**Kick-off: two-section sliding server rails**

Our server customers want to open 2U to 4U machines in the rack without lifting them out. We need a kit of two-section sliding rails, one left and one right, at 50,000 kits a year.

**Server**
- 429 mm wide, 650 mm long, up to 40 kg; centre of mass 325 mm behind the front posts when shut.
- Each side has six M4 threads in line, 66, 169, 238, 364, 554 and 609 mm behind the front post's inner face, and two hooks of 1 mm sheet at 121 and 315 mm.
- Each ear bears on the post and brings an M5 thumb screw, about 25 mm long, to the unit's middle hole. The rail provides the thread.

**Rack**
- Four posts to EIA-310: 9.5 mm square holes, pitches 15.875, 15.875 and 12.7 mm, columns 465.1 mm apart, opening 450 mm, sheet 1.5 to 2.5 mm.
- Inner faces of front and rear posts 725 to 770 mm apart: fitted and removed without tools. Up to 850 mm: adjustment on the bench is allowed.
- Each rail stays inside one 44.45 mm unit, also while it is being fitted.

**Use**
- The server comes out at least 430 mm and then stays put, both ways, until released. Each catch takes one finger and at most 20 N.
- Moving the full server takes at most 50 N.
- Somebody will lean on it: 200 N sideways at its front, drawn out, with no lasting bend.
- Two people can lift it away and put it back, though they aim 2.5 mm too high or low.
- 500 full strokes in dry indoor air.

**Business**
- At most 2.5 kg a kit, as it ships in the server's carton.
- Factory cost aim: 12 euros a kit.
- We make thin-sheet rack hardware. We have no hardening furnace, and the tool budget won't pay for separate left and right tools except where the rack demands them.

---

## What the drawn-out server does

I rate the pair at 45 kg, an eighth over the brief: 45 × 9.81 / 2 = 221 N a rail. I choose a stroke of 480 mm. The centre of mass then hangs 155 mm in front of the posts.

- Front post: 221 × (725 + 155) / 725 = 268 N down.
- Rear post: 221 × 155 / 725 = 47 N **up**. Whatever holds the rail must also resist lifting.

Beside the chassis there is (450 − 429) / 2 = 10.5 mm. Only what comes out with the server must pass there. The fixed member can start 21 mm behind the post's inner face and be deeper.

## Choices of layout

| Question | Option | At the brief's limits | Result |
|---|---|---|---|
| Running | Plastic pads | Reactions of 382 and 186 N a rail at 40 kg; at friction 0.2 the pair needs 227 N | Fails 50 N |
| | Two rows of balls | About 2 kN on all balls; at 0.01, 20 N | Chosen |
| Post fixing | Screws and nuts | Needs a tool | Out |
| | Hooks alone | 47 N lifts the rear hooks | Out |
| | Hooks and a sprung plunger | The plunger blocks lifting | Chosen |
| Lock-out | Catch on the fixed member | Its release lies behind the post, in a 10.5 mm gap | No room for a finger |
| | Catch on the moving member | Its stem comes out in front of the post | Chosen |
| Depth | Clamped rear bracket | Needs a tool at the rack | Out |
| | Free telescoping bracket | The posts set the depth | Chosen |

## Balls where the load is

The rails stand on edge, with 4 mm balls above and below the inner member, 28.6 mm between rows. The inner member is 26 mm wide and 7.2 mm deep, so it passes the opening. The closed slide is 11 mm deep.

Drawn out, the members overlap by 186 mm. The cage travels half the stroke, so its front part always serves this position. I put 12 of the 16 balls in each row there, 14 mm apart. The load acts 279 mm from their centre: 61.6 N·m × 77 mm / 28,028 mm² + 221 / 12 = 188 N on the worst ball. Spaced evenly, only six would bear, with about 360 N on the worst.

Bending peaks just behind the front ball: about 45 N·m on a section modulus of 275 mm³, or 164 MPa. S355 sheet of 1.2 mm yields at 355 MPa. With no furnace the raceways stay soft and bed in under the balls.

## Hanging on square holes

Each flange has two hooks 31.75 mm apart, resting on the lower edges of the outer holes, with the upper tip hanging 1.9 mm down the far side of the post sheet. The flange is 42 mm high. Lifted by 1.9 mm it sweeps 43.9 mm, within the unit. In front of the post, a lower tip as long would hang 22.5 mm below the middle hole, 0.3 mm outside the unit. The lower tip is therefore shorter and hangs only 1.3 mm down the sheet: 15.875 + 4.75 + 1.3 = 21.9 mm, 0.3 mm inside the unit's 22.2 mm. It still holds, as the plunger's play lets the rail rise by only (9.5 − 8.7) / 2 + (9 − 8.7) / 2 = 0.6 mm in the holes of post and flange.

If two hooks share 268 N, each sees 134 N × 2.75 mm / 2.8 mm³ = 131 MPa. On 2.5 mm post sheet the arm is 3.25 mm, and if tolerances leave the load to one hook, it sees 268 N × 3.25 mm / 2.8 mm³ = 311 MPa.

An 8.7 mm square plunger springs into the middle hole once the rail has dropped. The ear screw needs that same hole, so the plunger is bored and the screw reaches an M5 thread in the housing behind it. The spring gives 0.45 N/mm × 5.4 mm = 2.4 N at rest and 5.7 N pressed.

## A rear bracket that finds its own post

The rear bracket slides on two 6 mm shoulder screws in slots 70 mm long. That gives 64 mm of travel, 712 to 776 mm between flange faces. The hooks need 5.1 mm to pass a post, so posts from 718 mm fit. For deeper racks the screws move to the next slots, or to two spare nuts that cover the depths between slots.

## Stopping the server and letting it go

A 1 mm spring leaf inside the inner member ducks under two stops at the mouth of the outer member, which then stand in its notches. A keeper on the inner member sets the leaf's height, whatever its springback. The stops are 12 mm long, and their heels are undercut by 5° so that a pull cannot draw the leaf off. With both leaves pressed, the server goes in or comes away.

For refitting, a plastic guide opens 2 mm a side, and the inner member's rear end is pinched by 1 mm a side. The guide also parks the cage at the mouth.

## Pieces and how they are made

The cost aim and tool budget decide two things: the members are plain coil steel, each with one rolled section, and both slides are alike. Only the brackets are handed, because hooks must point down.

| Piece (per kit) | Material | Process and what it asks |
|---|---|---|
| Outer member (2), inner member (2) | S355, 1.2 mm, zinc | Punched coil, rolled; one section throughout, tabs bent later |
| Front brackets (2), rear brackets (2) | S355, 1.5 mm, zinc | Progressive die; one thickness, reliefs at the hooks |
| Plunger housing (4) | DC01, 1.5 mm, zinc | Progressive die; soft enough for a drawn, tapped collar |
| Ball cage (2) | Galvanised DX51D, 0.5 mm | Punched coil, rolled |
| Release leaf (2) | 301 spring strip, 1 mm | Progressive die; bend radius 5 mm |
| Plunger (4), front guide (2) | Acetal | Injection moulding; 0.6° draft |
| Bumper (2) | NBR | Moulded; stripped off its core |
| Plunger spring (4) | Spring steel, 0.5 mm wire | Coiled |

Bought: 64 balls, 12 M4 clinch nuts, 4 washer-head screws M4 × 5, 4 shoulder screws, 8 housing rivets and 4 leaf rivets.

## Order of assembly

1. Put plunger and spring behind each flange; rivet the housing over them.
2. Rivet the leaf to the inner member, then bend the keeper through its window and over it.
3. Press the nuts into the outer member. Run in the greased, loaded cage, then the guide.
4. Bend the three stops; the two in front also trap the guide. Push the bumper onto the rear one.
5. Run in the inner member until the leaf clicks; press it and close the slide.
6. Slide on both brackets and drive four screws.

## Check against the brief

| Target | Verdict |
|---|---|
| 40 kg server | Calculated at 45 kg: 164 MPa in the inner member, 131 MPa in the hooks, or 311 MPa in one alone, against a yield of 355 MPa. Raceways, hooks and bracket necks to be tested |
| Out 430 mm | Met: 480 mm |
| Stays put both ways | Missed in a hard pull, as below; otherwise met, with 0.9 mm of play. Pushed inwards, the leaf buckles at an estimated 500 N a rail; to be tested, and the blow it takes when a refitted server clicks in must be worked out before release |
| Catches 20 N | Plunger met: 5.7 N. Leaf estimated at 10 to 15 N, to be tested with its stronger head |
| Moving force 50 N | About 20 N estimated; to be tested |
| 200 N sideways | To be tested |
| 2.5 mm aiming error | Met: 3.1 mm, or 2.9 mm if the guide lies to one side in its play |
| 500 strokes | To be tested; the zinc suits dry indoor air |
| Posts 725 to 770 mm, no tools | Met: 718 to 776 mm |
| Posts to 850 mm | Met, with screws moved |
| One unit | Met: the flange sweeps 43.9 mm while lifted, and the lower hook's tip ends 0.3 mm inside the unit |
| Server and rack interfaces | Missed at the ears, which need a relief, as below; otherwise met: slots, hole and tongues lie within 0.3 mm of the server's threads and hooks, and the rail's 7.5 mm hooks enter the 9.5 mm holes |
| 2.5 kg | Met: 2.05 kg. Sheet of 2 mm would put members and brackets alone at about 2.7 kg |
| 12 euros | Not shown: the kit must be costed before release; served by shared slides, soft raceways and coil steel |

Weak spots. The hard pulls and the ears need changes; the necks and raceways stay open until tested:

- **Bracket necks.** In front of its sleeve each bracket is a bare strip 33 × 1.5 mm. I estimate up to 285 MPa there for 250 N sideways, a quarter over the brief, and only with both leaves locked.
- **Hard pulls.** The leaf meets the stops steel on steel, on 2.4 mm² a rail. The rated server at 0.3 m/s gives an estimated 1.6 kN and marks them; at 0.5 m/s they bend. That could drop the server on someone, so before release the leaf's head and the stops need more steel where they meet, and must hold at 0.5 m/s with a margin in a pull test. It may cost some finger force at the leaf; 20 N stays the limit, so only the head may get thicker, not the stem. Still to be worked out are the head's thickness, the stops' shape and whether the thicker head still ducks under them. The model doesn't have the added steel yet.
- **New raceways.** Until they bed in, the worst ball may carry about 350 N.
- **Ear screw.** The housing's back wall stands an estimated 1.2 N·m; a screwdriver can overdo that, so the wall must get stronger, or the customer must agree to a torque limit; that is still to be asked. The ear needs a relief over the hook tips, since a flat one would start to close the hooks. The tips stand up to 5.1 − 1.5 = 3.6 mm proud of the post: before release the customer must answer whether the ears can be relieved that deep. The model has no ears, and so no relief.

design.py (build123d, millimetres) builds the pieces and their assembly, and ends with product, the parts list, where each made piece names the folder of its shop programs. Its other words: bodies: what moves as one, the first standing still; show: about six seconds of the product at work; stands: false if it is held, hung or bolted down; mounted: what a wall, door or bench holds; yearly: how many are made in a year; spec: the ratings, loads, sizes and flows of such a product; tools: tool points with their payload.

FILE: design.py
"""Two-section ball-bearing server rails, a left and a right one, with tool-less ends for square-hole posts."""
from itertools import accumulate
from math import asin, cos, degrees, radians, sin, tan

from build123d import *


# A rail lies on its chassis face (z = 0) and runs along y from the face of its front flange; in the rack it stands on edge.
RACK_DEPTH, SLIDE_H = 722, 11
RIGHT_RAIL_AT, RIGHT_RAIL_SKEW, DRAWN_OUT = (77, 79, 0), -0.7, 114
STROKE, RATED_KG = 480, 45

# Posts to EIA-310 / IEC 60297: square hole, pitch, and the column's distance from the side of a chassis 429 wide
POST_HOLE, POST_PITCH, POST_Z = 9.5, 15.875, 18

STEEL = "structural steel S355"

# Brackets, each from the face of its flange
BRACKET_T, BEND_R, CORNER_R, FRONT_L, REAR_L = 1.5, 1.2, 1.5, 220, 438
FLANGE_LOW, FLANGE_HIGH, FLANGE_TOP = -22, 20, 27  # it stays in its unit of 44.45, also while it is lifted off its hooks
BASE_Z, BASE_L, JOGGLE, NECK_W, SLEEVE_Y, SLEEVE_GAP, SLEEVE_SLOPE, SLEEVE_R = 8.5, 14, 45, 33, 20.5, 0.3, 70, 2.5
HOOK_W, HOOK_NECK, HOOK_ANGLE, HOOK_TIPS, HOOK_R, HOOK_FLAT = 7.5, 0.8, 60, (0.8, 1.5), 0.6, 7  # for post sheet to 2.5; the lower tip hangs 1.3 behind it, to stay in its unit, the upper one 1.9
HOOK_ROOTS = [row * POST_PITCH - POST_HOLE / 2 + BRACKET_T + BEND_R for row in (-1, 1)]  # each hook lies on the lower edge of its hole
RELIEF_W, RELIEFS = 1.5, (6, 1.5)
OBLONG_Y, OBLONG_L, HOLE_Y, HOLE_D = 75, 10, 165, 4.5
SLOT_Y, SLOT_PITCH, SLOT_COUNT, SLOT_L, SLOT_W = 36, 80, 5, 70, 6.4

# Fasteners. The rear bracket runs free on two shoulders, and shortens the rail so far that the hooks pass between the posts.
SCREW_D, SCREW_PITCH, SCREW_L, NUT_HOLE = 4, 0.7, 5, 5.4  # threads and nuts
SHOULDER_D, SHOULDER_H, DEPTH_THREAD_L = 6, BRACKET_T + 0.2, SCREW_L - BRACKET_T
FRONT_SCREWS, SHORTEN = (54, 142), 10
LENGTHEN = SLOT_L - SHOULDER_D - SHORTEN
REAR_SCREWS = [RACK_DEPTH - SLOT_Y - SHOULDER_D / 2 - SHORTEN - i * SLOT_PITCH for i in (0, 1)]
SPARE_NUTS = [y - 58 for y in REAR_SCREWS]  # for the depths at which the others lie between two slots
NUTS = (*FRONT_SCREWS, *REAR_SCREWS, *SPARE_NUTS)
RIVET_X, RIVET_Y, RIVET_D, RIVET_HOLE = 12.8, 7.2, 2.5, 2.6

# Plunger for the post's middle hole, with its housing and spring. The server's ear screw passes through it into the housing.
PLUNGER_W, PLUNGER_R, PLUNGER_OUT, PLUNGER_BORE, PLUNGER_HOLE, TIP_W, TIP_L = 8.7, 0.6, 7, 5.6, 9, 6.5, 1.3
PLUNGER_TRAVEL, RIM_W, RIM_T, TAIL_D, POCKET_D, SEAT_Y, DRAFT = 7.2, 12, 1.5, 10.6, 8.1, 2.4, 0.6
HOUSING_T, HOUSING_R, HOUSING_W, HOUSING_SPAN, HOUSING_TOP, HOUSING_GAP, BACK_Y, BACK_Z = 1.5, 0.8, 16, 34, 26, 0.1, 13.5, 12
HOUSING_FRONT, HOUSING_REAR, ROOF_REAR = BRACKET_T + HOUSING_GAP, BACK_Y - HOUSING_GAP, BACK_Y - HOUSING_R
FOOT_FRONT, FOOT_REAR, FOOT_Z = HOUSING_FRONT + BEND_R, 12.5, BASE_Z + BRACKET_T
EAR_THREAD, COLLAR_H = 5, 1.3  # M5 for the ear screw
SPRING_D, SPRING_WIRE, SPRING_COILS, SPRING_FREE, SPRING_L = 7.8, 0.5, 3.5, 16.5, BACK_Y - SEAT_Y

# Outer and inner member, each from its front end
MEMBER_T, TAB_R, TAB_GAP, OUTER_Y, OUTER_L, OUTER_SLOPE, OUTER_R = 1.2, 1.2, 1.3, 21, 680, 55, 2
STOP_Y, STOP_L, STOP_X, STOP_Z, STOP_TOE_Z, LEAD_L, HEEL_ANGLE = 4, 12, 9.5, 4.4, 4.8, 10.5, 5  # two stops at the mouth, long enough not to twist
END_STOP_W, END_STOP_Z, BARB_W, BARB_L = 23.4, 2, 0.4, 4.5  # wide enough to stand behind the inner member's legs
INNER_L, INNER_SLOPE, INNER_R = 678, 110, 1
PINCH_L, PINCH_X, PINCH_Z = 5, 1.2, 0.7  # the rear end tapers, to find its way between the balls
CHASSIS_SLOTS, CHASSIS_HOLE, CHASSIS_SLOT_L, CHASSIS_SLOT_W = (57, 160, 229, 355, 545), 600, 11, 5  # for M4 screws
TONGUES, TONGUE_L, TONGUE_W, TONGUE_RISE = (106, 300), 5, 7, 2.4  # the chassis' hooks slide under them

# Front guide with its funnel and its catch for the cage, and rear bumper
GUIDE_L, GUIDE_X, GUIDE_Z, GUIDE_FOOT, GUIDE_PLAY = 20, 13.1, 7.8, 3.3, 0.25
NOSE_L, NOSE_W, FUNNEL_L, FUNNEL_X, FUNNEL_Z = 4, 32.2, 5, 2, 0.9
CATCH_L, CATCH_W, CATCH_T, PAWL_W, PAWL_L, PAWL_HOLD, PAWL_LEAD, CATCH_LIFT = 8, 6, 1.1, 4, 3.6, 60, 30, 6
BUMPER_W, BUMPER_PAD, BUMPER_WALL, BUMPER_Z, BUMPER_TOP = 27, 6, 2, 0.3, 8.3

# Two rows of balls and their cage
BALL_D, BALL_X, BALL_Z, RACE_R, PRELOAD = 4, 14.3, 4.8, 2.05, 0.01  # the preload is set by the choice of the balls' gauge
BALL_YS = list(accumulate([6] + 11 * [14] + 4 * [59]))  # close together where the inner member bears when it is right out
CAGE_T, CAGE_R, CAGE_FLOOR, CAGE_TOP, CAGE_X, CAGE_EDGE, CAGE_TAIL, TROUGH, BALL_HOLE = 0.5, 0.4, 6.6, 8.65, 13.7, 1.9, 8, 4, 3.9
CAGE_Y, CAGE_L = OUTER_Y + GUIDE_L + STROKE / 2, BALL_YS[-1] + CAGE_TAIL  # if the cage creeps, guide or bumper resets it
EYE_Y, EYE_L, EYE_W = CATCH_L - PAWL_L, 4, PAWL_W + 1  # the guide's pawl drops in here

# Release leaf, from its front end, and the keeper of the inner member that it presses up against
LEAF_T, LEAF_R, LEAF_W, LEAF_ROOT, SHOULDER_Y, LEAF_TOP, LEAF_FREE, LEAF_PRESS = 1, 5, 12, 18, 118, 6.2, 1.5, 1.31
WING_Y, HEAD_W, HEAD_L, NOTCH_L, RAMP_ANGLE, RAMP_L = 48, 20, 3, STOP_L + 1.2, 25, 2.5
LEAF_RIVETS, LEAF_RIVET_D, LEAF_RIVET_HOLE, COUNTERSINK_D = (5, 14), 3, 3.1, 4.5
KEEPER_Y, KEEPER_W, KEEPER_LIP, WINDOW_L, WINDOW_W = 85, 5, 2.5, 10, 7
LEAF_STEM = SHOULDER_Y + HEAD_L - LEAF_ROOT
LEAF_RISE = degrees(asin((LEAF_TOP - MEMBER_T - LEAF_T) / LEAF_STEM))
KEEPER_Z = MEMBER_T + LEAF_T + (KEEPER_Y + KEEPER_LIP - LEAF_ROOT) * tan(radians(LEAF_RISE))


def channel(t, r, slope, race_r, wrap, lip, height):
    """Half a channel whose second bend lies round a row of balls: outside it for a positive wrap, inside it for a negative one."""
    shift = RACE_R - BALL_D / 2 + PRELOAD
    centre, step = (BALL_X - shift, race_r - r) if wrap > 0 else (BALL_X + shift, -(race_r + r + t))
    a = radians(slope)
    flank = (height - t - r - step * cos(a)) / sin(a)
    return [(centre - flank * cos(a) + step * sin(a), slope, r), (flank, wrap, race_r), (lip, 0, 0)]


def joggle(t, r, rise):
    """The straight between two opposite bends that step a sheet by rise, and the length that the step takes."""
    a = radians(JOGGLE)
    straight = (rise - (2 * r + t) * (1 - cos(a))) / sin(a)
    return straight, (2 * r + t) * sin(a) + straight * cos(a)


def developed(t, steps):
    """The length of a section along its middle plane."""
    return sum(straight + radians(abs(angle)) * (radius + t / 2) for straight, angle, radius in steps)


# Sections of the sheet pieces, as steps of (straight, bend angle, inside radius)
OUTER_STEPS = channel(MEMBER_T, OUTER_R, OUTER_SLOPE, RACE_R, 75, 1.3, SLIDE_H - BALL_Z)
INNER_STEPS = channel(MEMBER_T, INNER_R, INNER_SLOPE, RACE_R, -42, 1.25, BALL_Z)
PINCHED_STEPS = [(straight - less, angle, r) for (straight, angle, r), less in zip(INNER_STEPS, (PINCH_X, PINCH_Z, 0))]
SLEEVE_STEPS = channel(BRACKET_T, SLEEVE_R, SLEEVE_SLOPE, RACE_R + MEMBER_T + SLEEVE_GAP, 40, 1.6, SLIDE_H + BRACKET_T - BALL_Z)
STOP_STEPS = [(0, -90, TAB_R)]
TONGUE_STEPS = [(0, JOGGLE, TAB_R), (joggle(MEMBER_T, TAB_R, TONGUE_RISE)[0], -JOGGLE, TAB_R), (TONGUE_L, 0, 0)]
KEEPER_STEPS = [(0, 90, TAB_R), (KEEPER_Z - MEMBER_T - 2 * TAB_R, 90, TAB_R), (KEEPER_LIP, 0, 0)]
FLANGE_STEPS = [(BASE_L - BRACKET_T - BEND_R, 90, BEND_R), (FLANGE_TOP - BASE_Z - BRACKET_T - BEND_R, 0, 0)]
NECK_RAMP, NECK_RUN = joggle(BRACKET_T, BEND_R, SLIDE_H - BASE_Z)
NECK_STEPS = [(0, JOGGLE, BEND_R), (NECK_RAMP, -JOGGLE, BEND_R)]
HOOK_STEPS = [[(0, 90, BEND_R), (HOOK_NECK, -HOOK_ANGLE, BEND_R), (tip, 0, 0)] for tip in HOOK_TIPS]
HAT_STEPS = [(HOUSING_W / 2 - HOUSING_T - HOUSING_R, 90, HOUSING_R), (HOUSING_TOP - FOOT_Z - 2 * (HOUSING_T + HOUSING_R), -90, HOUSING_R),
             ((HOUSING_SPAN - HOUSING_W) / 2 - HOUSING_R, 0, 0)]
BACK_STEPS = [(0, -90, HOUSING_R)]
CAGE_RAMP, CAGE_RUN = joggle(CAGE_T, CAGE_R, CAGE_TOP - CAGE_T - CAGE_FLOOR)  # the trough passes under the nuts
CAGE_STEPS = [(TROUGH, JOGGLE, CAGE_R), (CAGE_RAMP, -JOGGLE, CAGE_R), (CAGE_X - CAGE_T - CAGE_R - CAGE_RUN - TROUGH, -90, CAGE_R),
              (CAGE_TOP - CAGE_T - CAGE_R - CAGE_EDGE, 0, 0)]
LEAF_STEPS = [(LEAF_ROOT, LEAF_RISE, LEAF_R), (LEAF_STEM, -LEAF_RISE - RAMP_ANGLE, LEAF_R), (RAMP_L, 0, 0)]

# The stops' blades, from the end of their bend. Those at the mouth stand in the leaf's notches: the toe locks the server out, and the
# undercut heel keeps it from falling. The heel hangs lower, so that the leaf's head meets it even before the leaf has sprung up.
BLADE_Z = SLIDE_H - MEMBER_T - TAB_R
STOP_H, END_STOP_H, RAKE = BLADE_Z - STOP_Z, BLADE_Z - END_STOP_Z, tan(radians(HEEL_ANGLE))
HEEL_L = STOP_L + RAKE * STOP_H
STOP_BLADE = [(0, 0), (0, STOP_TOE_Z - BLADE_Z), (LEAD_L, -STOP_H), (HEEL_L, -STOP_H), (STOP_L, 0)]
END_BLADE = [(END_STOP_W / 2, 0), (END_STOP_W / 2, BARB_L - END_STOP_H), (END_STOP_W / 2 + BARB_W, BARB_L - END_STOP_H), (END_STOP_W / 2, -END_STOP_H)]

# The leaf's edge: it widens to a wing while it is still below the stops, and has a notch before its head.
LEAF_EDGE = [(LEAF_W / 2, WING_Y - NOTCH_L), (HEAD_W / 2, WING_Y), (HEAD_W / 2, SHOULDER_Y - NOTCH_L), (LEAF_W / 2, SHOULDER_Y - NOTCH_L),
             (LEAF_W / 2, SHOULDER_Y), (HEAD_W / 2, SHOULDER_Y)]

# Shut, the inner member ends on the bumper; right out, the leaf's shoulders meet the stops.
END_STOP_Y = OUTER_L - developed(MEMBER_T, STOP_STEPS) - END_STOP_H
INNER_Y = OUTER_Y + END_STOP_Y + TAB_R - BUMPER_PAD - INNER_L
LEAF_Y = OUTER_Y + STOP_Y + STOP_L + RAKE * (BLADE_Z - LEAF_TOP + LEAF_T) + STROKE - INNER_Y - SHOULDER_Y

# The inner member's tabs, as (root, way, width, steps)
INNER_TABS = [*[(y, 1, TONGUE_W, TONGUE_STEPS) for y in TONGUES], (LEAF_Y + KEEPER_Y, -1, KEEPER_W, KEEPER_STEPS)]

# Holes on the centre line, as (middle, length, width)
SPARE_HOLES = [(OBLONG_Y, OBLONG_L, HOLE_D), (HOLE_Y, HOLE_D, HOLE_D)]
FRONT_HOLES = [(FRONT_SCREWS[0] - SCREW_D / 2, OBLONG_L, HOLE_D), (FRONT_SCREWS[1], HOLE_D, HOLE_D), *SPARE_HOLES]
REAR_HOLES = [(SLOT_Y + SLOT_L / 2 + i * SLOT_PITCH, SLOT_L, SLOT_W) for i in range(SLOT_COUNT)]
NUT_HOLES = [(y, NUT_HOLE, NUT_HOLE) for y in NUTS]
OUTER_HOLES = [(y - OUTER_Y, length, w) for y, length, w in SPARE_HOLES + NUT_HOLES]
INNER_HOLES = [(y, CHASSIS_SLOT_L, CHASSIS_SLOT_W) for y in CHASSIS_SLOTS] + [(CHASSIS_HOLE, CHASSIS_SLOT_W, CHASSIS_SLOT_W)]

UP, DOWN = (Align.CENTER, Align.CENTER, Align.MIN), (Align.CENTER, Align.CENTER, Align.MAX)
REARWARD, FORWARD, LEFTWARD = (Align.CENTER, Align.MIN), (Align.CENTER, Align.MAX), (Align.MAX, Align.CENTER)


def strip(t, steps, both_sides=False):
    """The section of a bent sheet whose middle plane leaves the origin along x; a positive bend turns toward y."""
    with BuildSketch() as section:
        with BuildLine():
            at, heading = Vector(0, 0), 0
            for straight, angle, radius in steps:
                if straight:
                    at = PolarLine(at, straight, heading) @ 1
                if angle:
                    at = JernArc(at, Vector(1, 0).rotate(Axis.Z, heading), radius + t / 2, angle) @ 1
                    heading += angle
        trace(line_width=t)
        if both_sides:
            mirror(about=Plane.YZ)
    return section.sketch


def hole_row(holes):
    with BuildSketch() as row:
        for y, length, w in holes:
            with Locations((0, y)):
                SlotOverall(length, w, rotation=90) if length > w else Circle(w / 2)
    return row.sketch


def mirrored(half):
    """The corners of an outline that is symmetric in x."""
    return [*half, *[(-x, y) for x, y in half[::-1]]]


def across(y, z, up=1):
    """The plane of a section that is extruded rearward, with its positive bends turning up or down."""
    return Plane((0, y, z), x_dir=(-up, 0, 0), z_dir=(0, 1, 0))


def along(y, z, way=1):
    """The plane of a section on the centre line that runs rearward or forward, with its positive bends turning up."""
    return Plane((0, y, z), x_dir=(0, way, 0), z_dir=(way, 0, 0))


def make_outer_member():
    t, middle = MEMBER_T, SLIDE_H - MEMBER_T / 2
    with BuildPart() as member:
        with BuildSketch(across(0, middle, -1)):
            add(strip(t, OUTER_STEPS, both_sides=True))
        extrude(amount=END_STOP_Y)
        with BuildSketch(Plane.XY.offset(SLIDE_H)):
            add(hole_row(OUTER_HOLES))
            with Locations((0, STOP_Y - TAB_GAP)):
                Rectangle(2 * STOP_X, HEEL_L + 2 * TAB_GAP, align=REARWARD)
        extrude(amount=-t, mode=Mode.SUBTRACT)
        with BuildSketch(across(STOP_Y, middle)):  # they catch the leaf, and hang through the guide to hold it
            with Locations((-STOP_X, 0)):
                add(strip(t, STOP_STEPS))
            mirror(about=Plane.YZ)
        extrude(amount=STOP_L)
        with BuildSketch(*[along(STOP_Y, BLADE_Z).offset(side * (STOP_X - TAB_R - t / 2)) for side in (-1, 1)]):
            Polygon(*STOP_BLADE, align=None)
        extrude(amount=t / 2, both=True)
        with BuildSketch(along(END_STOP_Y, middle)):
            add(strip(t, STOP_STEPS))
        extrude(amount=END_STOP_W / 2, both=True)
        with BuildSketch(across(END_STOP_Y + TAB_R + t / 2, BLADE_Z)):
            Polygon(*mirrored(END_BLADE), align=None)
        extrude(amount=t / 2, both=True)
    return member.part


def make_inner_member():
    t = MEMBER_T
    with BuildPart() as member:
        for y, steps in ((INNER_L - PINCH_L, INNER_STEPS), (INNER_L, PINCHED_STEPS)):
            with BuildSketch(across(y, t / 2)):
                add(strip(t, steps, both_sides=True))
        loft(ruled=True)
        with BuildSketch(across(0, t / 2)):
            add(strip(t, INNER_STEPS, both_sides=True))
        extrude(amount=INNER_L - PINCH_L)
        with BuildSketch():
            add(hole_row(INNER_HOLES))
            for y, way, w, steps in INNER_TABS:
                with Locations((0, y)):
                    Rectangle(w + 2 * TAB_GAP, developed(t, steps) + TAB_GAP, align=REARWARD if way > 0 else FORWARD)
        extrude(amount=t, mode=Mode.SUBTRACT)
        for y, way, w, steps in INNER_TABS:
            with BuildSketch(along(y, t / 2, way)):
                add(strip(t, steps))
            extrude(amount=w / 2, both=True)
        with Locations([Location((0, LEAF_Y + y, 0), (180, 0, 0)) for y in LEAF_RIVETS]):
            CounterSinkHole(LEAF_RIVET_HOLE / 2, COUNTERSINK_D / 2, t, 90)
    return member.part


def make_ball_cage():
    with BuildPart() as cage:
        with BuildSketch(across(0, CAGE_FLOOR + CAGE_T / 2)):
            add(strip(CAGE_T, CAGE_STEPS, both_sides=True))
        extrude(amount=CAGE_L)
        with BuildSketch(*[along(0, BALL_Z).offset(side * CAGE_X) for side in (-1, 1)]):
            with Locations([(y, 0) for y in BALL_YS]):
                Circle(BALL_HOLE / 2)  # smaller than the balls, which stay in when the inner member is out
        extrude(amount=CAGE_T, both=True, mode=Mode.SUBTRACT)
        with BuildSketch(Plane.XY.offset(CAGE_FLOOR)):
            with Locations((0, EYE_Y)):
                RectangleRounded(EYE_W, EYE_L, CAGE_R, align=REARWARD)
        extrude(amount=CAGE_T, mode=Mode.SUBTRACT)
    return cage.part


def make_release_leaf():
    """Its wings duck under the stops, which then stand in its notches and lock the slide both ways until a finger presses the stem."""
    with BuildPart() as leaf:
        with BuildSketch(along(0, LEAF_T / 2)):
            add(strip(LEAF_T, LEAF_STEPS))
        extrude(amount=HEAD_W / 2, both=True)
        with BuildSketch() as plan:
            Polygon(*mirrored([(LEAF_W / 2, 0), *LEAF_EDGE, (HEAD_W / 2, SHOULDER_Y + HEAD_W)]), align=None)
            fillet(plan.vertices().group_by(Axis.Y)[0], CORNER_R)
            fillet(plan.vertices().sort_by_distance((0, SHOULDER_Y - NOTCH_L / 2))[:4], LEAF_T / 2)
            add(hole_row([(y, LEAF_RIVET_HOLE, LEAF_RIVET_HOLE) for y in LEAF_RIVETS]), mode=Mode.SUBTRACT)
            with Locations((0, KEEPER_Y)):
                RectangleRounded(WINDOW_W, WINDOW_L, LEAF_T / 2, align=FORWARD, mode=Mode.SUBTRACT)
        extrude(amount=LEAF_TOP, mode=Mode.INTERSECT)
    return leaf.part

def bracket(length, holes, hand):
    """A sleeve round the outer member, stepped down to a base and bent up to the flange; the hooks point to -x times hand."""
    t, web_y = BRACKET_T, BASE_L + NECK_RUN
    with BuildPart() as part:
        with BuildSketch(along(BASE_L, BASE_Z + t / 2, -1).offset(-FLANGE_HIGH)):
            add(strip(t, FLANGE_STEPS))
        extrude(amount=FLANGE_HIGH - FLANGE_LOW)
        fillet(part.edges().filter_by(Axis.Y).group_by(Axis.Z)[-1] + part.edges().filter_by(Axis.Z).group_by(Axis.Y)[-1], CORNER_R)
        with BuildSketch(along(BASE_L, BASE_Z + t / 2)):
            add(strip(t, NECK_STEPS))
        extrude(amount=NECK_W / 2, both=True)
        with BuildSketch(Plane.XY.offset(SLIDE_H)):
            web = SLEEVE_STEPS[0][0]
            Polygon((-NECK_W / 2, web_y), (NECK_W / 2, web_y), (web, SLEEVE_Y), (-web, SLEEVE_Y), align=None)
        extrude(amount=t)
        with BuildSketch(across(SLEEVE_Y, SLIDE_H + t / 2, -1)):
            add(strip(t, SLEEVE_STEPS, both_sides=True))
        extrude(amount=length - SLEEVE_Y)
        with BuildSketch(Plane.XY.offset(BASE_Z)):
            add(hole_row(holes))
            with Locations((-RIVET_X, RIVET_Y), (RIVET_X, RIVET_Y)):
                Circle(RIVET_HOLE / 2)
        extrude(amount=SLIDE_H, mode=Mode.SUBTRACT)
        with BuildSketch(across(0, POST_Z, -1)):  # the plunger's hole, and the openings that the hooks are cut from
            RectangleRounded(PLUNGER_HOLE, PLUNGER_HOLE, PLUNGER_R)
            for root, relief in zip(HOOK_ROOTS, RELIEFS):
                with Locations((root, 0)):
                    RectangleRounded(HOOK_FLAT, HOOK_W, HOOK_R, align=LEFTWARD)
                    Rectangle(HOOK_R, HOOK_W, align=LEFTWARD)
                    with GridLocations(0, HOOK_W + RELIEF_W, 1, 2):
                        SlotCenterPoint((-relief / 2, 0), (0, 0), RELIEF_W)
        extrude(amount=t, mode=Mode.SUBTRACT)
        with BuildSketch(Plane.XY.offset(POST_Z)):
            for root, steps in zip(HOOK_ROOTS, HOOK_STEPS):
                with Locations(Location((root, t / 2), 180)):
                    add(strip(t, steps))
        extrude(amount=HOOK_W / 2, both=True)
        fillet(part.edges().filter_by(Axis.X.located(Rot(Z=-HOOK_ANGLE))), HOOK_R)
        if hand < 0:
            mirror(about=Plane.YZ, mode=Mode.REPLACE)
    return part.part


def make_left_front_bracket():
    return bracket(FRONT_L, FRONT_HOLES, 1)


def make_right_front_bracket():
    return bracket(FRONT_L, FRONT_HOLES, -1)


def make_left_rear_bracket():
    return bracket(REAR_L, REAR_HOLES, -1)


def make_right_rear_bracket():
    return bracket(REAR_L, REAR_HOLES, 1)


def make_plunger_housing():
    """The ear screw draws the back wall onto the two sides, and these onto the flange."""
    t, middle, corner = HOUSING_T, HOUSING_TOP - HOUSING_T / 2, HOUSING_T + HOUSING_R
    with BuildPart() as housing:
        with BuildSketch(across(HOUSING_FRONT, middle, -1)):
            add(strip(t, HAT_STEPS, both_sides=True))
        extrude(amount=HOUSING_REAR - HOUSING_FRONT)
        with BuildSketch(across(FOOT_FRONT - corner, FOOT_Z), across(FOOT_REAR, FOOT_Z)):  # the feet clear the bracket's bends
            Rectangle(HOUSING_SPAN, corner, align=REARWARD)
        extrude(amount=corner, mode=Mode.SUBTRACT)
        with BuildSketch(across(ROOF_REAR, HOUSING_TOP)):
            Rectangle(HOUSING_W, corner, align=FORWARD)
        extrude(amount=corner, mode=Mode.SUBTRACT)
        corners = housing.edges().filter_by(Axis.Z).group_by(Axis.X)
        fillet(corners[0] + corners[-1], t)
        with Locations((-RIVET_X, RIVET_Y, FOOT_Z), (RIVET_X, RIVET_Y, FOOT_Z)):
            Hole(RIVET_HOLE / 2)
        with BuildSketch(along(ROOF_REAR, middle)):
            add(strip(t, BACK_STEPS))
        extrude(amount=HAT_STEPS[0][0], both=True)
        with BuildSketch(across(BACK_Y, BACK_Z)):
            Rectangle(HOUSING_W, HOUSING_TOP - corner - BACK_Z, align=REARWARD)
        extrude(amount=t)
        with Locations(across(BACK_Y, POST_Z)):  # the collar also centres the spring
            Cylinder((EAR_THREAD + t) / 2, COLLAR_H, align=DOWN)
            Hole(EAR_THREAD / 2)
    return housing.part


def make_plunger():
    """Along z from the face of its rim, which bears on the flange. Once a finger has pressed it to its bevel, lifting the rail does the rest."""
    seat, tip = Plane.XY.offset(SEAT_Y - BRACKET_T), -PLUNGER_OUT - BRACKET_T
    with BuildPart() as plunger:
        for z, w in ((0, PLUNGER_W), (tip + TIP_L, PLUNGER_W + 2 * (tip + TIP_L) * tan(radians(DRAFT))), (tip, TIP_W)):
            with BuildSketch(Plane.XY.offset(z)):
                RectangleRounded(w, w, PLUNGER_R)
        loft(ruled=True)
        with BuildSketch():
            RectangleRounded(RIM_W, RIM_W, CORNER_R)
        extrude(amount=RIM_T)
        with BuildSketch():
            Circle(TAIL_D / 2)
        extrude(amount=BACK_Y - BRACKET_T - PLUNGER_TRAVEL, taper=DRAFT)
        fillet(plunger.faces().filter_by(Axis.Z).sort_by(Axis.Z)[-2].inner_wires().edges(), PLUNGER_R)
        with BuildSketch(seat):
            Circle(POCKET_D / 2)
        extrude(amount=SPRING_L, taper=-DRAFT, mode=Mode.SUBTRACT)
        with BuildSketch(seat):
            Circle(PLUNGER_BORE / 2)
        extrude(amount=-SPRING_L, taper=DRAFT, mode=Mode.SUBTRACT)
    return plunger.part


def make_plunger_spring():
    with BuildPart() as spring:  # the room that the coil takes
        Cylinder(SPRING_D / 2, SPRING_L, align=UP)
        Hole(SPRING_D / 2 - SPRING_WIRE)
    return spring.part


def make_front_guide():
    """Lines the outer member's mouth, leads the inner member in between the balls, and holds the cage while the server is away."""
    corner_x, corner_z, roof = OUTER_STEPS[0][0], SLIDE_H - MEMBER_T - OUTER_R, SLIDE_H - MEMBER_T - GUIDE_PLAY
    funnel = [(GUIDE_X + FUNNEL_X, -NOSE_L), (GUIDE_X, FUNNEL_L - NOSE_L), (GUIDE_X, GUIDE_L)]
    drop = GUIDE_Z - CAGE_FLOOR
    with BuildPart() as guide:
        with BuildSketch(across(0, 0)):
            Polygon((BALL_X, BALL_Z), (corner_x, corner_z), (-corner_x, corner_z), (-BALL_X, BALL_Z), align=None)
            offset(amount=OUTER_R - GUIDE_PLAY)
        extrude(amount=GUIDE_L)
        with BuildSketch(across(0, GUIDE_FOOT)):
            Rectangle(NOSE_W, roof - GUIDE_FOOT, align=REARWARD)
        extrude(amount=-NOSE_L)
        with BuildSketch(Plane.XY.offset(GUIDE_FOOT)):
            Polygon(*mirrored([(NOSE_W / 2, -NOSE_L), (NOSE_W / 2, 0), (NOSE_W, 0), (NOSE_W, GUIDE_L)]), align=None)
        extrude(amount=SLIDE_H, taper=DRAFT, mode=Mode.INTERSECT)
        with BuildSketch(Plane.XY.offset(GUIDE_Z)):
            Polygon(*mirrored(funnel), align=None)
        extrude(amount=-GUIDE_Z, taper=-DRAFT, mode=Mode.SUBTRACT)
        with BuildSketch(along(-NOSE_L, GUIDE_Z)):
            Polygon((0, 0), (NOSE_L, 0), (0, FUNNEL_Z), align=None)
        extrude(amount=GUIDE_X, both=True, mode=Mode.SUBTRACT)
        with BuildSketch(Plane.XY.offset(GUIDE_Z)):
            with Locations((0, STOP_Y - GUIDE_PLAY)):
                Rectangle(2 * (STOP_X + GUIDE_PLAY), HEEL_L + 2 * GUIDE_PLAY, align=REARWARD)
        extrude(amount=SLIDE_H, mode=Mode.SUBTRACT)
        with BuildSketch(along(GUIDE_L + CATCH_L, GUIDE_Z, -1)):  # the catch lies in the cage's trough
            Polygon((0, 0), (CATCH_L + CATCH_T, 0), (CATCH_L + CATCH_T, roof - GUIDE_Z), (CATCH_L, roof - GUIDE_Z), (0, CATCH_T), align=None)
        extrude(amount=CATCH_W / 2, both=True)
        with BuildSketch(along(GUIDE_L + CATCH_L, GUIDE_Z, -1)):
            Polygon((0, 0), (drop / tan(radians(PAWL_LEAD)), -drop), (PAWL_L - drop / tan(radians(PAWL_HOLD)), -drop), (PAWL_L, 0), align=None)
        extrude(amount=PAWL_W / 2, both=True)
    return guide.part


def make_bumper():
    """A rubber cap that is stretched over the barbs of the end stop; from its front face."""
    with BuildPart() as bumper:
        with BuildSketch(Plane.XY.offset(BUMPER_Z)):
            RectangleRounded(BUMPER_W, BUMPER_PAD + MEMBER_T + BUMPER_WALL, 0.5, align=REARWARD)
        extrude(amount=BUMPER_TOP - BUMPER_Z)
        with BuildSketch(across(BUMPER_PAD + MEMBER_T / 2, BLADE_Z)):
            Polygon(*mirrored(END_BLADE), align=None)
        extrude(amount=MEMBER_T / 2, both=True, mode=Mode.SUBTRACT)
    return bumper.part


def make_screw(length=SCREW_L, flange_d=9):
    """Pan head with a washer face and a cross recess."""
    head_d, head_h, flange_h, wing = 7, 2.8, 0.8, 0.9
    with BuildPart() as screw:
        Cylinder(head_d / 2, head_h, align=UP)
        fillet(screw.edges().sort_by(Axis.Z)[-1], 1.8)
        Cylinder(flange_d / 2, flange_h, align=UP)
        Cylinder(SCREW_D / 2, length, align=DOWN)
        with BuildSketch(Plane.XZ, Plane.YZ):
            Polygon((-2.3, head_h), (-0.8, 0.6), (0.8, 0.6), (2.3, head_h), align=None)
        extrude(amount=wing / 2, both=True, mode=Mode.SUBTRACT)
    return screw.part


def make_depth_screw():
    """From the face of its shoulder, which seats on the outer member and leaves the bracket free under the head."""
    with BuildPart() as screw:
        with Locations((0, 0, SHOULDER_H)):
            add(make_screw(SHOULDER_H + DEPTH_THREAD_L, flange_d=12))
        Cylinder(SHOULDER_D / 2, SHOULDER_H, align=UP)
    return screw.part


def make_clinch_nut():
    body_d, body_h, shank_h = 7.9, 2, 0.9
    with BuildPart() as nut:
        Cylinder(body_d / 2, body_h, align=UP)
        Cylinder(NUT_HOLE / 2, shank_h, align=DOWN)
        Hole(SCREW_D / 2)
    return nut.part


def make_housing_rivet():
    """Semi-tubular, with an oval head and its end rolled over."""
    grip, head_r, head_h, roll_r, roll_h, bore_r = HOUSING_T + BRACKET_T, 2.25, 1.2, 1.9, 0.5, 0.9
    with BuildPart() as rivet:
        with BuildSketch(Plane.XZ):
            with BuildLine():
                Polyline((head_r, 0), (RIVET_D / 2, 0), (RIVET_D / 2, -grip), (roll_r, -grip), (roll_r, -grip - roll_h),
                         (bore_r, -grip - roll_h), (bore_r, roll_h - grip), (0, roll_h - grip), (0, head_h))
                TangentArc((0, head_h), (head_r, 0), tangent=(1, 0))
            make_face()
        revolve(axis=Axis.Z)
    return rivet.part


def make_leaf_rivet():
    """Countersunk flush in the chassis face, and upset on the leaf."""
    grip, upset_d, upset_h = MEMBER_T + LEAF_T, 4.8, 1
    with BuildPart() as rivet:
        Cylinder(LEAF_RIVET_D / 2, grip, align=UP)
        Cone(COUNTERSINK_D / 2, LEAF_RIVET_D / 2, (COUNTERSINK_D - LEAF_RIVET_D) / 2, align=UP)
        with Locations((0, 0, grip)):
            Cylinder(upset_d / 2, upset_h, align=UP)
    return rivet.part


def make_ball():
    with BuildPart() as ball:
        Sphere(BALL_D / 2)
    return ball.part


LEFT, RIGHT = RAILS = Location(), Location(RIGHT_RAIL_AT, RIGHT_RAIL_SKEW)
OUT = (0, DRAWN_OUT)
REAR = Location((0, RACK_DEPTH, 0), 180)
ENDS = [rail * end for rail in RAILS for end in (Location(), REAR)]
INNERS = [rail * Pos(0, INNER_Y - out) for rail, out in zip(RAILS, OUT)]
CAGES = [rail * Pos(0, CAGE_Y - out / 2) for rail, out in zip(RAILS, OUT)]

if __name__ == "__main__":
    outer, inner, cage, leaf = make_outer_member(), make_inner_member(), make_ball_cage(), make_release_leaf()
    housing, plunger, spring, guide, bumper = make_plunger_housing(), make_plunger(), make_plunger_spring(), make_front_guide(), make_bumper()
    screw, depth_screw, nut, ball = make_screw(), make_depth_screw(), make_clinch_nut(), make_ball()
    housing_rivet, leaf_rivet = make_housing_rivet(), make_leaf_rivet()
    assembly = Compound(children=[
        *[rail * Pos(0, OUTER_Y) * outer for rail in RAILS],  # Outer member
        *[place * inner for place in INNERS],  # Inner member
        LEFT * make_left_front_bracket(),  # Left front bracket-1
        RIGHT * make_right_front_bracket(),  # Right front bracket-1
        LEFT * REAR * make_left_rear_bracket(),  # Left rear bracket-1
        RIGHT * REAR * make_right_rear_bracket(),  # Right rear bracket-1
        *[end * housing for end in ENDS],  # Plunger housing
        *[end * Location((0, BRACKET_T, POST_Z), (-90, 0, 0)) * plunger for end in ENDS],  # Plunger
        *[end * Location((0, SEAT_Y, POST_Z), (-90, 0, 0)) * spring for end in ENDS],  # Plunger spring
        *[end * Pos(x, RIVET_Y, FOOT_Z + HOUSING_T) * housing_rivet for end in ENDS for x in (-RIVET_X, RIVET_X)],  # Housing rivet
        *[place * cage for place in CAGES],  # Ball cage
        *[place * Pos(x, y, BALL_Z) * ball for place in CAGES for x in (-BALL_X, BALL_X) for y in BALL_YS],  # Ball
        *[place * Pos(0, LEAF_Y, MEMBER_T) * leaf for place in INNERS],  # Release leaf
        *[place * Pos(0, LEAF_Y + y) * leaf_rivet for place in INNERS for y in LEAF_RIVETS],  # Leaf rivet
        *[rail * Pos(0, OUTER_Y) * guide for rail in RAILS],  # Front guide
        *[rail * Pos(0, INNER_Y + INNER_L) * bumper for rail in RAILS],  # Bumper
        *[rail * Location((0, y, SLIDE_H - MEMBER_T), (180, 0, 0)) * nut for rail in RAILS for y in NUTS],  # Clinch nut
        *[rail * Pos(0, y, SLIDE_H + BRACKET_T) * screw for rail in RAILS for y in FRONT_SCREWS],  # Screw
        *[rail * Pos(0, y, SLIDE_H) * depth_screw for rail in RAILS for y in REAR_SCREWS],  # Depth screw
    ])


def made(name, material=STEEL, finish="zinc steel", **more):
    return {name: {"folder": name.lower().replace(" ", "_"), "material": material, "finish": finish, **more}}


def plated(bought, grams, **more):
    return {"bought": bought, "material": "zinc steel", "finish": "zinc steel", "grams": grams, **more}


def patched_screw(kind, length, grams):
    thread = {"male": True, "d": SCREW_D, "pitch": SCREW_PITCH, "from": [0, 0, 0], "to": [0, 0, -length]}
    return plated(f"{kind} M{SCREW_D} x {length}, cross recess, with locking patch", grams, threads=[thread])

def rail_entries(n, side):
    """The bodies, joints and order of assembly of rail n."""
    rail, out, name = RAILS[n], OUT[n], side.lower()

    def at(x, y, z):
        return list((rail * Pos(x, y, z)).position)

    def way(x, y, z):
        return list(Vector(at(x, y, z)) - rail.position)

    def copies(piece, count=1):
        return [f"{piece}-{n * count + i + 1}" for i in range(count)]

    def put(what, x, y, z, travel):
        return {"put": what, "from": way(x, y, z), "travel": travel}

    def slide(joint, on, y, z, direction, start, end, **more):
        return {"name": joint, "type": "slide", "on": on, "moves": joint, "at": at(0, y, z), "axis": way(0, direction, 0), "range": [start, end], **more}

    def stop(joint, value, *between):
        return {"joint": joint, "at": value, "between": between}

    outer, inner, cage, leaf, guide, bumper = (copies(p)[0] for p in ("Outer member", "Inner member", "Ball cage", "Release leaf", "Front guide", "Bumper"))
    housings, plungers, springs, leaf_rivets = (copies(p, 2) for p in ("Plunger housing", "Plunger", "Plunger spring", "Leaf rivet"))
    screws, depth_screws = (copies(p, 2) for p in ("Screw", "Depth screw"))
    nuts, rivets = copies("Clinch nut", len(NUTS)), copies("Housing rivet", 4)
    front, rear, balls = f"{side} front bracket-1", f"{side} rear bracket-1", copies("Ball", 2 * len(BALL_YS))
    runner, carrier, roller, depth, release, catch = (f"{name} {word}" for word in ("slide", "cage", "ball", "depth", "release", "cage catch"))
    entries = {
        "bodies": [(runner, [inner, leaf, *leaf_rivets]), (carrier, [cage, *balls[1:]]), (roller, balls[:1]), (depth, [rear, housings[1], *rivets[2:]])],
        "joins": [[bumper, outer, "snap"], *[[nut, outer, "press"] for nut in nuts]],  # the sheet flows into each nut's knurl and groove
        # Right out, the inner member moves on or back only while the leaf is pressed
        # The posts set the depth. Its range is one slot; with the screws moved to other slots or nuts the bracket goes further
        "joints": [slide(runner, "frame", 0, BALL_Z, -1, -out, STROKE - out, holds_by="hand", comes_out=True),
                   slide(carrier, "frame", 0, BALL_Z, -1, -out / 2, (STROKE - out) / 2),
                   slide(depth, "frame", RACK_DEPTH, SLIDE_H, 1, -SHORTEN, LENGTHEN, holds_by="hand"),
                   {"name": roller, "type": "hinge", "on": carrier, "moves": roller, "at": at(-BALL_X, CAGE_Y - out / 2 + BALL_YS[0], BALL_Z), "axis": [0, 0, -1]}],
        "couples": [{"follows": follower, "drive": runner, "ratio": ratio, "between": [balls[0], race], "friction": True, "planet": True}
                    for follower, ratio, race in ((roller, degrees(1 / BALL_D), inner), (carrier, 0.5, outer))],  # every ball rolls as the first does
        "stops": [stop(runner, -out, inner, bumper), stop(runner, STROKE - out, release, outer),
                  stop(depth, -SHORTEN, rear, depth_screws[0]), stop(depth, LENGTHEN, rear, depth_screws[0])],
        "limbs": [{"name": release, "of": leaf, "box": [[-HEAD_W, LEAF_ROOT, -1], [HEAD_W, 2 * SHOULDER_Y, LEAF_TOP]],
                   "at": at(0, INNER_Y - out + LEAF_Y + LEAF_ROOT, MEMBER_T + LEAF_T / 2), "axis": way(-1, 0, 0), "range": [0, LEAF_PRESS]},
                  {"name": catch, "of": guide, "box": [[-CATCH_W, GUIDE_L, 0], [CATCH_W, 2 * GUIDE_L, SLIDE_H]],
                   "at": at(0, OUTER_Y + GUIDE_L, GUIDE_Z + CATCH_T / 2), "axis": way(1, 0, 0), "range": [0, CATCH_LIFT]}],
        "followers": [{"joint": release, "between": [release, outer], "toward": -1}, {"joint": catch, "between": [catch, cage], "toward": -1}],
        "carries": [{"on": [inner], "newtons": RATED_KG * 9.81 / 2, "way": way(2 * n - 1, 0, 0)}],  # in the rack the hooks point down
        "springs": [], "order": []}
    for k, (end, holder, body, y, inward) in enumerate((("front", front, "frame", 0, 1), ("rear", rear, depth, RACK_DEPTH, -1))):
        latch = f"{name} {end} plunger"
        entries["bodies"] += [(latch, [plungers[k]])]
        entries["joints"] += [slide(latch, body, y, POST_Z, inward, 0, PLUNGER_TRAVEL)]
        entries["stops"] += [stop(latch, 0, plungers[k], holder), stop(latch, PLUNGER_TRAVEL, plungers[k], housings[k])]
        entries["springs"] += [{"copy": springs[k], "from": [latch, at(0, y + inward * SEAT_Y, POST_Z)], "to": [body, at(0, y + inward * BACK_Y, POST_Z)]}]
        entries["order"] += [{"group": f"{name} {end} end", "steps": [
            {"put": [holder]}, {"put": [plungers[k]], "path": [way(0, inward * 9, 0), [0, 0, 30]]}, put([springs[k]], 0, inward, 0, 30),
            {"put": [housings[k]], "path": [way(0, inward * (COLLAR_H + 0.2), 0), [0, 0, 30]]}, put(rivets[2 * k:2 * k + 2], 0, 0, 1, 25)]}]
    entries["order"] += [
        {"group": f"{name} runner", "steps": [  # the keeper is then bent up through the leaf's window and over it
            {"put": [inner]}, put([leaf], 0, 0, 1, 15), put(leaf_rivets, 0, 0, -1, 10)]},
        {"group": f"{name} loaded cage", "steps": [  # the ball feeder's rails keep the balls in until the greased raceways take them
            {"put": [cage]}, put(balls[:len(BALL_YS)], -1, 0, 0, 10), put(balls[len(BALL_YS):], 1, 0, 0, 10)]},
        {"group": f"{name} rail", "steps": [  # the stops are bent between guide and bumper, and the runner's leaf clicks under them
            {"put": [outer]}, put(nuts, 0, 0, -1, 15), put([f"@{name} loaded cage"], 0, -1, 0, OUTER_L), put([guide], 0, -1, 0, 30), put([bumper], 0, 0, -1, 15),
            put([f"@{name} runner"], 0, -1, 0, RACK_DEPTH), put([f"@{name} front end"], 0, -1, 0, FRONT_L + DRAWN_OUT), put([f"@{name} rear end"], 0, 1, 0, REAR_L),
            put(screws + depth_screws, 0, 0, 1, 20)]},
        put([f"@{name} rail"], 0, 0, 1, 40)]
    return entries


def both(joint, value):
    return {f"{side} {joint}": value for side in ("left", "right")}


left, right = rail_entries(0, "Left"), rail_entries(1, "Right")
product = {
    "name": "Two-section sliding server rails",
    "yearly": 50000,
    "pieces": {
        **made("Outer member", set=True), **made("Inner member", set=True), **made("Plunger housing", "steel DC01"),
        **made("Left front bracket"), **made("Right front bracket"), **made("Left rear bracket"), **made("Right rear bracket"),
        **made("Plunger", "acetal (POM)", "black plastic"),
        **made("Plunger spring", "spring steel"),
        **made("Ball cage", "galvanised steel DX51D"),
        **made("Release leaf", "stainless spring steel 301", "stainless steel"),
        **made("Front guide", "acetal (POM)", "black plastic"),
        **made("Bumper", "rubber NBR", "black rubber"),
        "Ball": {"bought": f"BALL {BALL_D}"},
        "Clinch nut": {"bought": "CLINCH M4"},
        "Screw": patched_screw("washer-head screw", SCREW_L, 1.3),
        "Depth screw": patched_screw(f"washer-head shoulder screw, shoulder {SHOULDER_D} x {SHOULDER_H},", DEPTH_THREAD_L, 1.9),
        "Housing rivet": plated("semi-tubular rivet 2.5 x 4.5, oval head, steel, grips 3", 0.2, set=True),
        "Leaf rivet": plated("countersunk rivet 3 x 5, steel", 0.3, set=True)},
    **{key: left[key] + right[key] for key in left},
    "bodies": dict([("frame", []), *left["bodies"], *right["bodies"]]),
    "stands": False,
    "mounted": [f"{side} {end} bracket-1" for end in ("front", "rear") for side in ("Left", "Right")],
    "show": [{"move": both("front plunger", PLUNGER_TRAVEL) | both("rear plunger", PLUNGER_TRAVEL), "seconds": 0.5},
             {"move": both("front plunger", 0) | both("rear plunger", 0), "seconds": 0.4},
             {"move": {"left slide": STROKE, "right slide": STROKE - DRAWN_OUT}, "seconds": 2},
             {"move": both("release", LEAF_PRESS), "seconds": 0.4},
             {"move": {"left slide": STROKE - LEAF_STEM, "right slide": STROKE - DRAWN_OUT - LEAF_STEM}, "seconds": 0.7},
             {"move": both("release", 0) | {"left slide": 0, "right slide": -DRAWN_OUT}, "seconds": 1.6},
             {"move": {"right slide": 0}, "seconds": 0.6}],
    "spec": {"mates": [["Left front bracket-1", "rack 19 rail"], ["Right rear bracket-1", "rack 19 rail"], ["Plunger housing-1", f"M{EAR_THREAD}"]],
             "rated_kg": RATED_KG, "grams": 2050,
             # The server is pulled by its own handles, with both leaves pressed
             "swap": {"pull": [0, -1, 0], "grip": "Inner member-2", "release": "right release", "tools": False}},
}
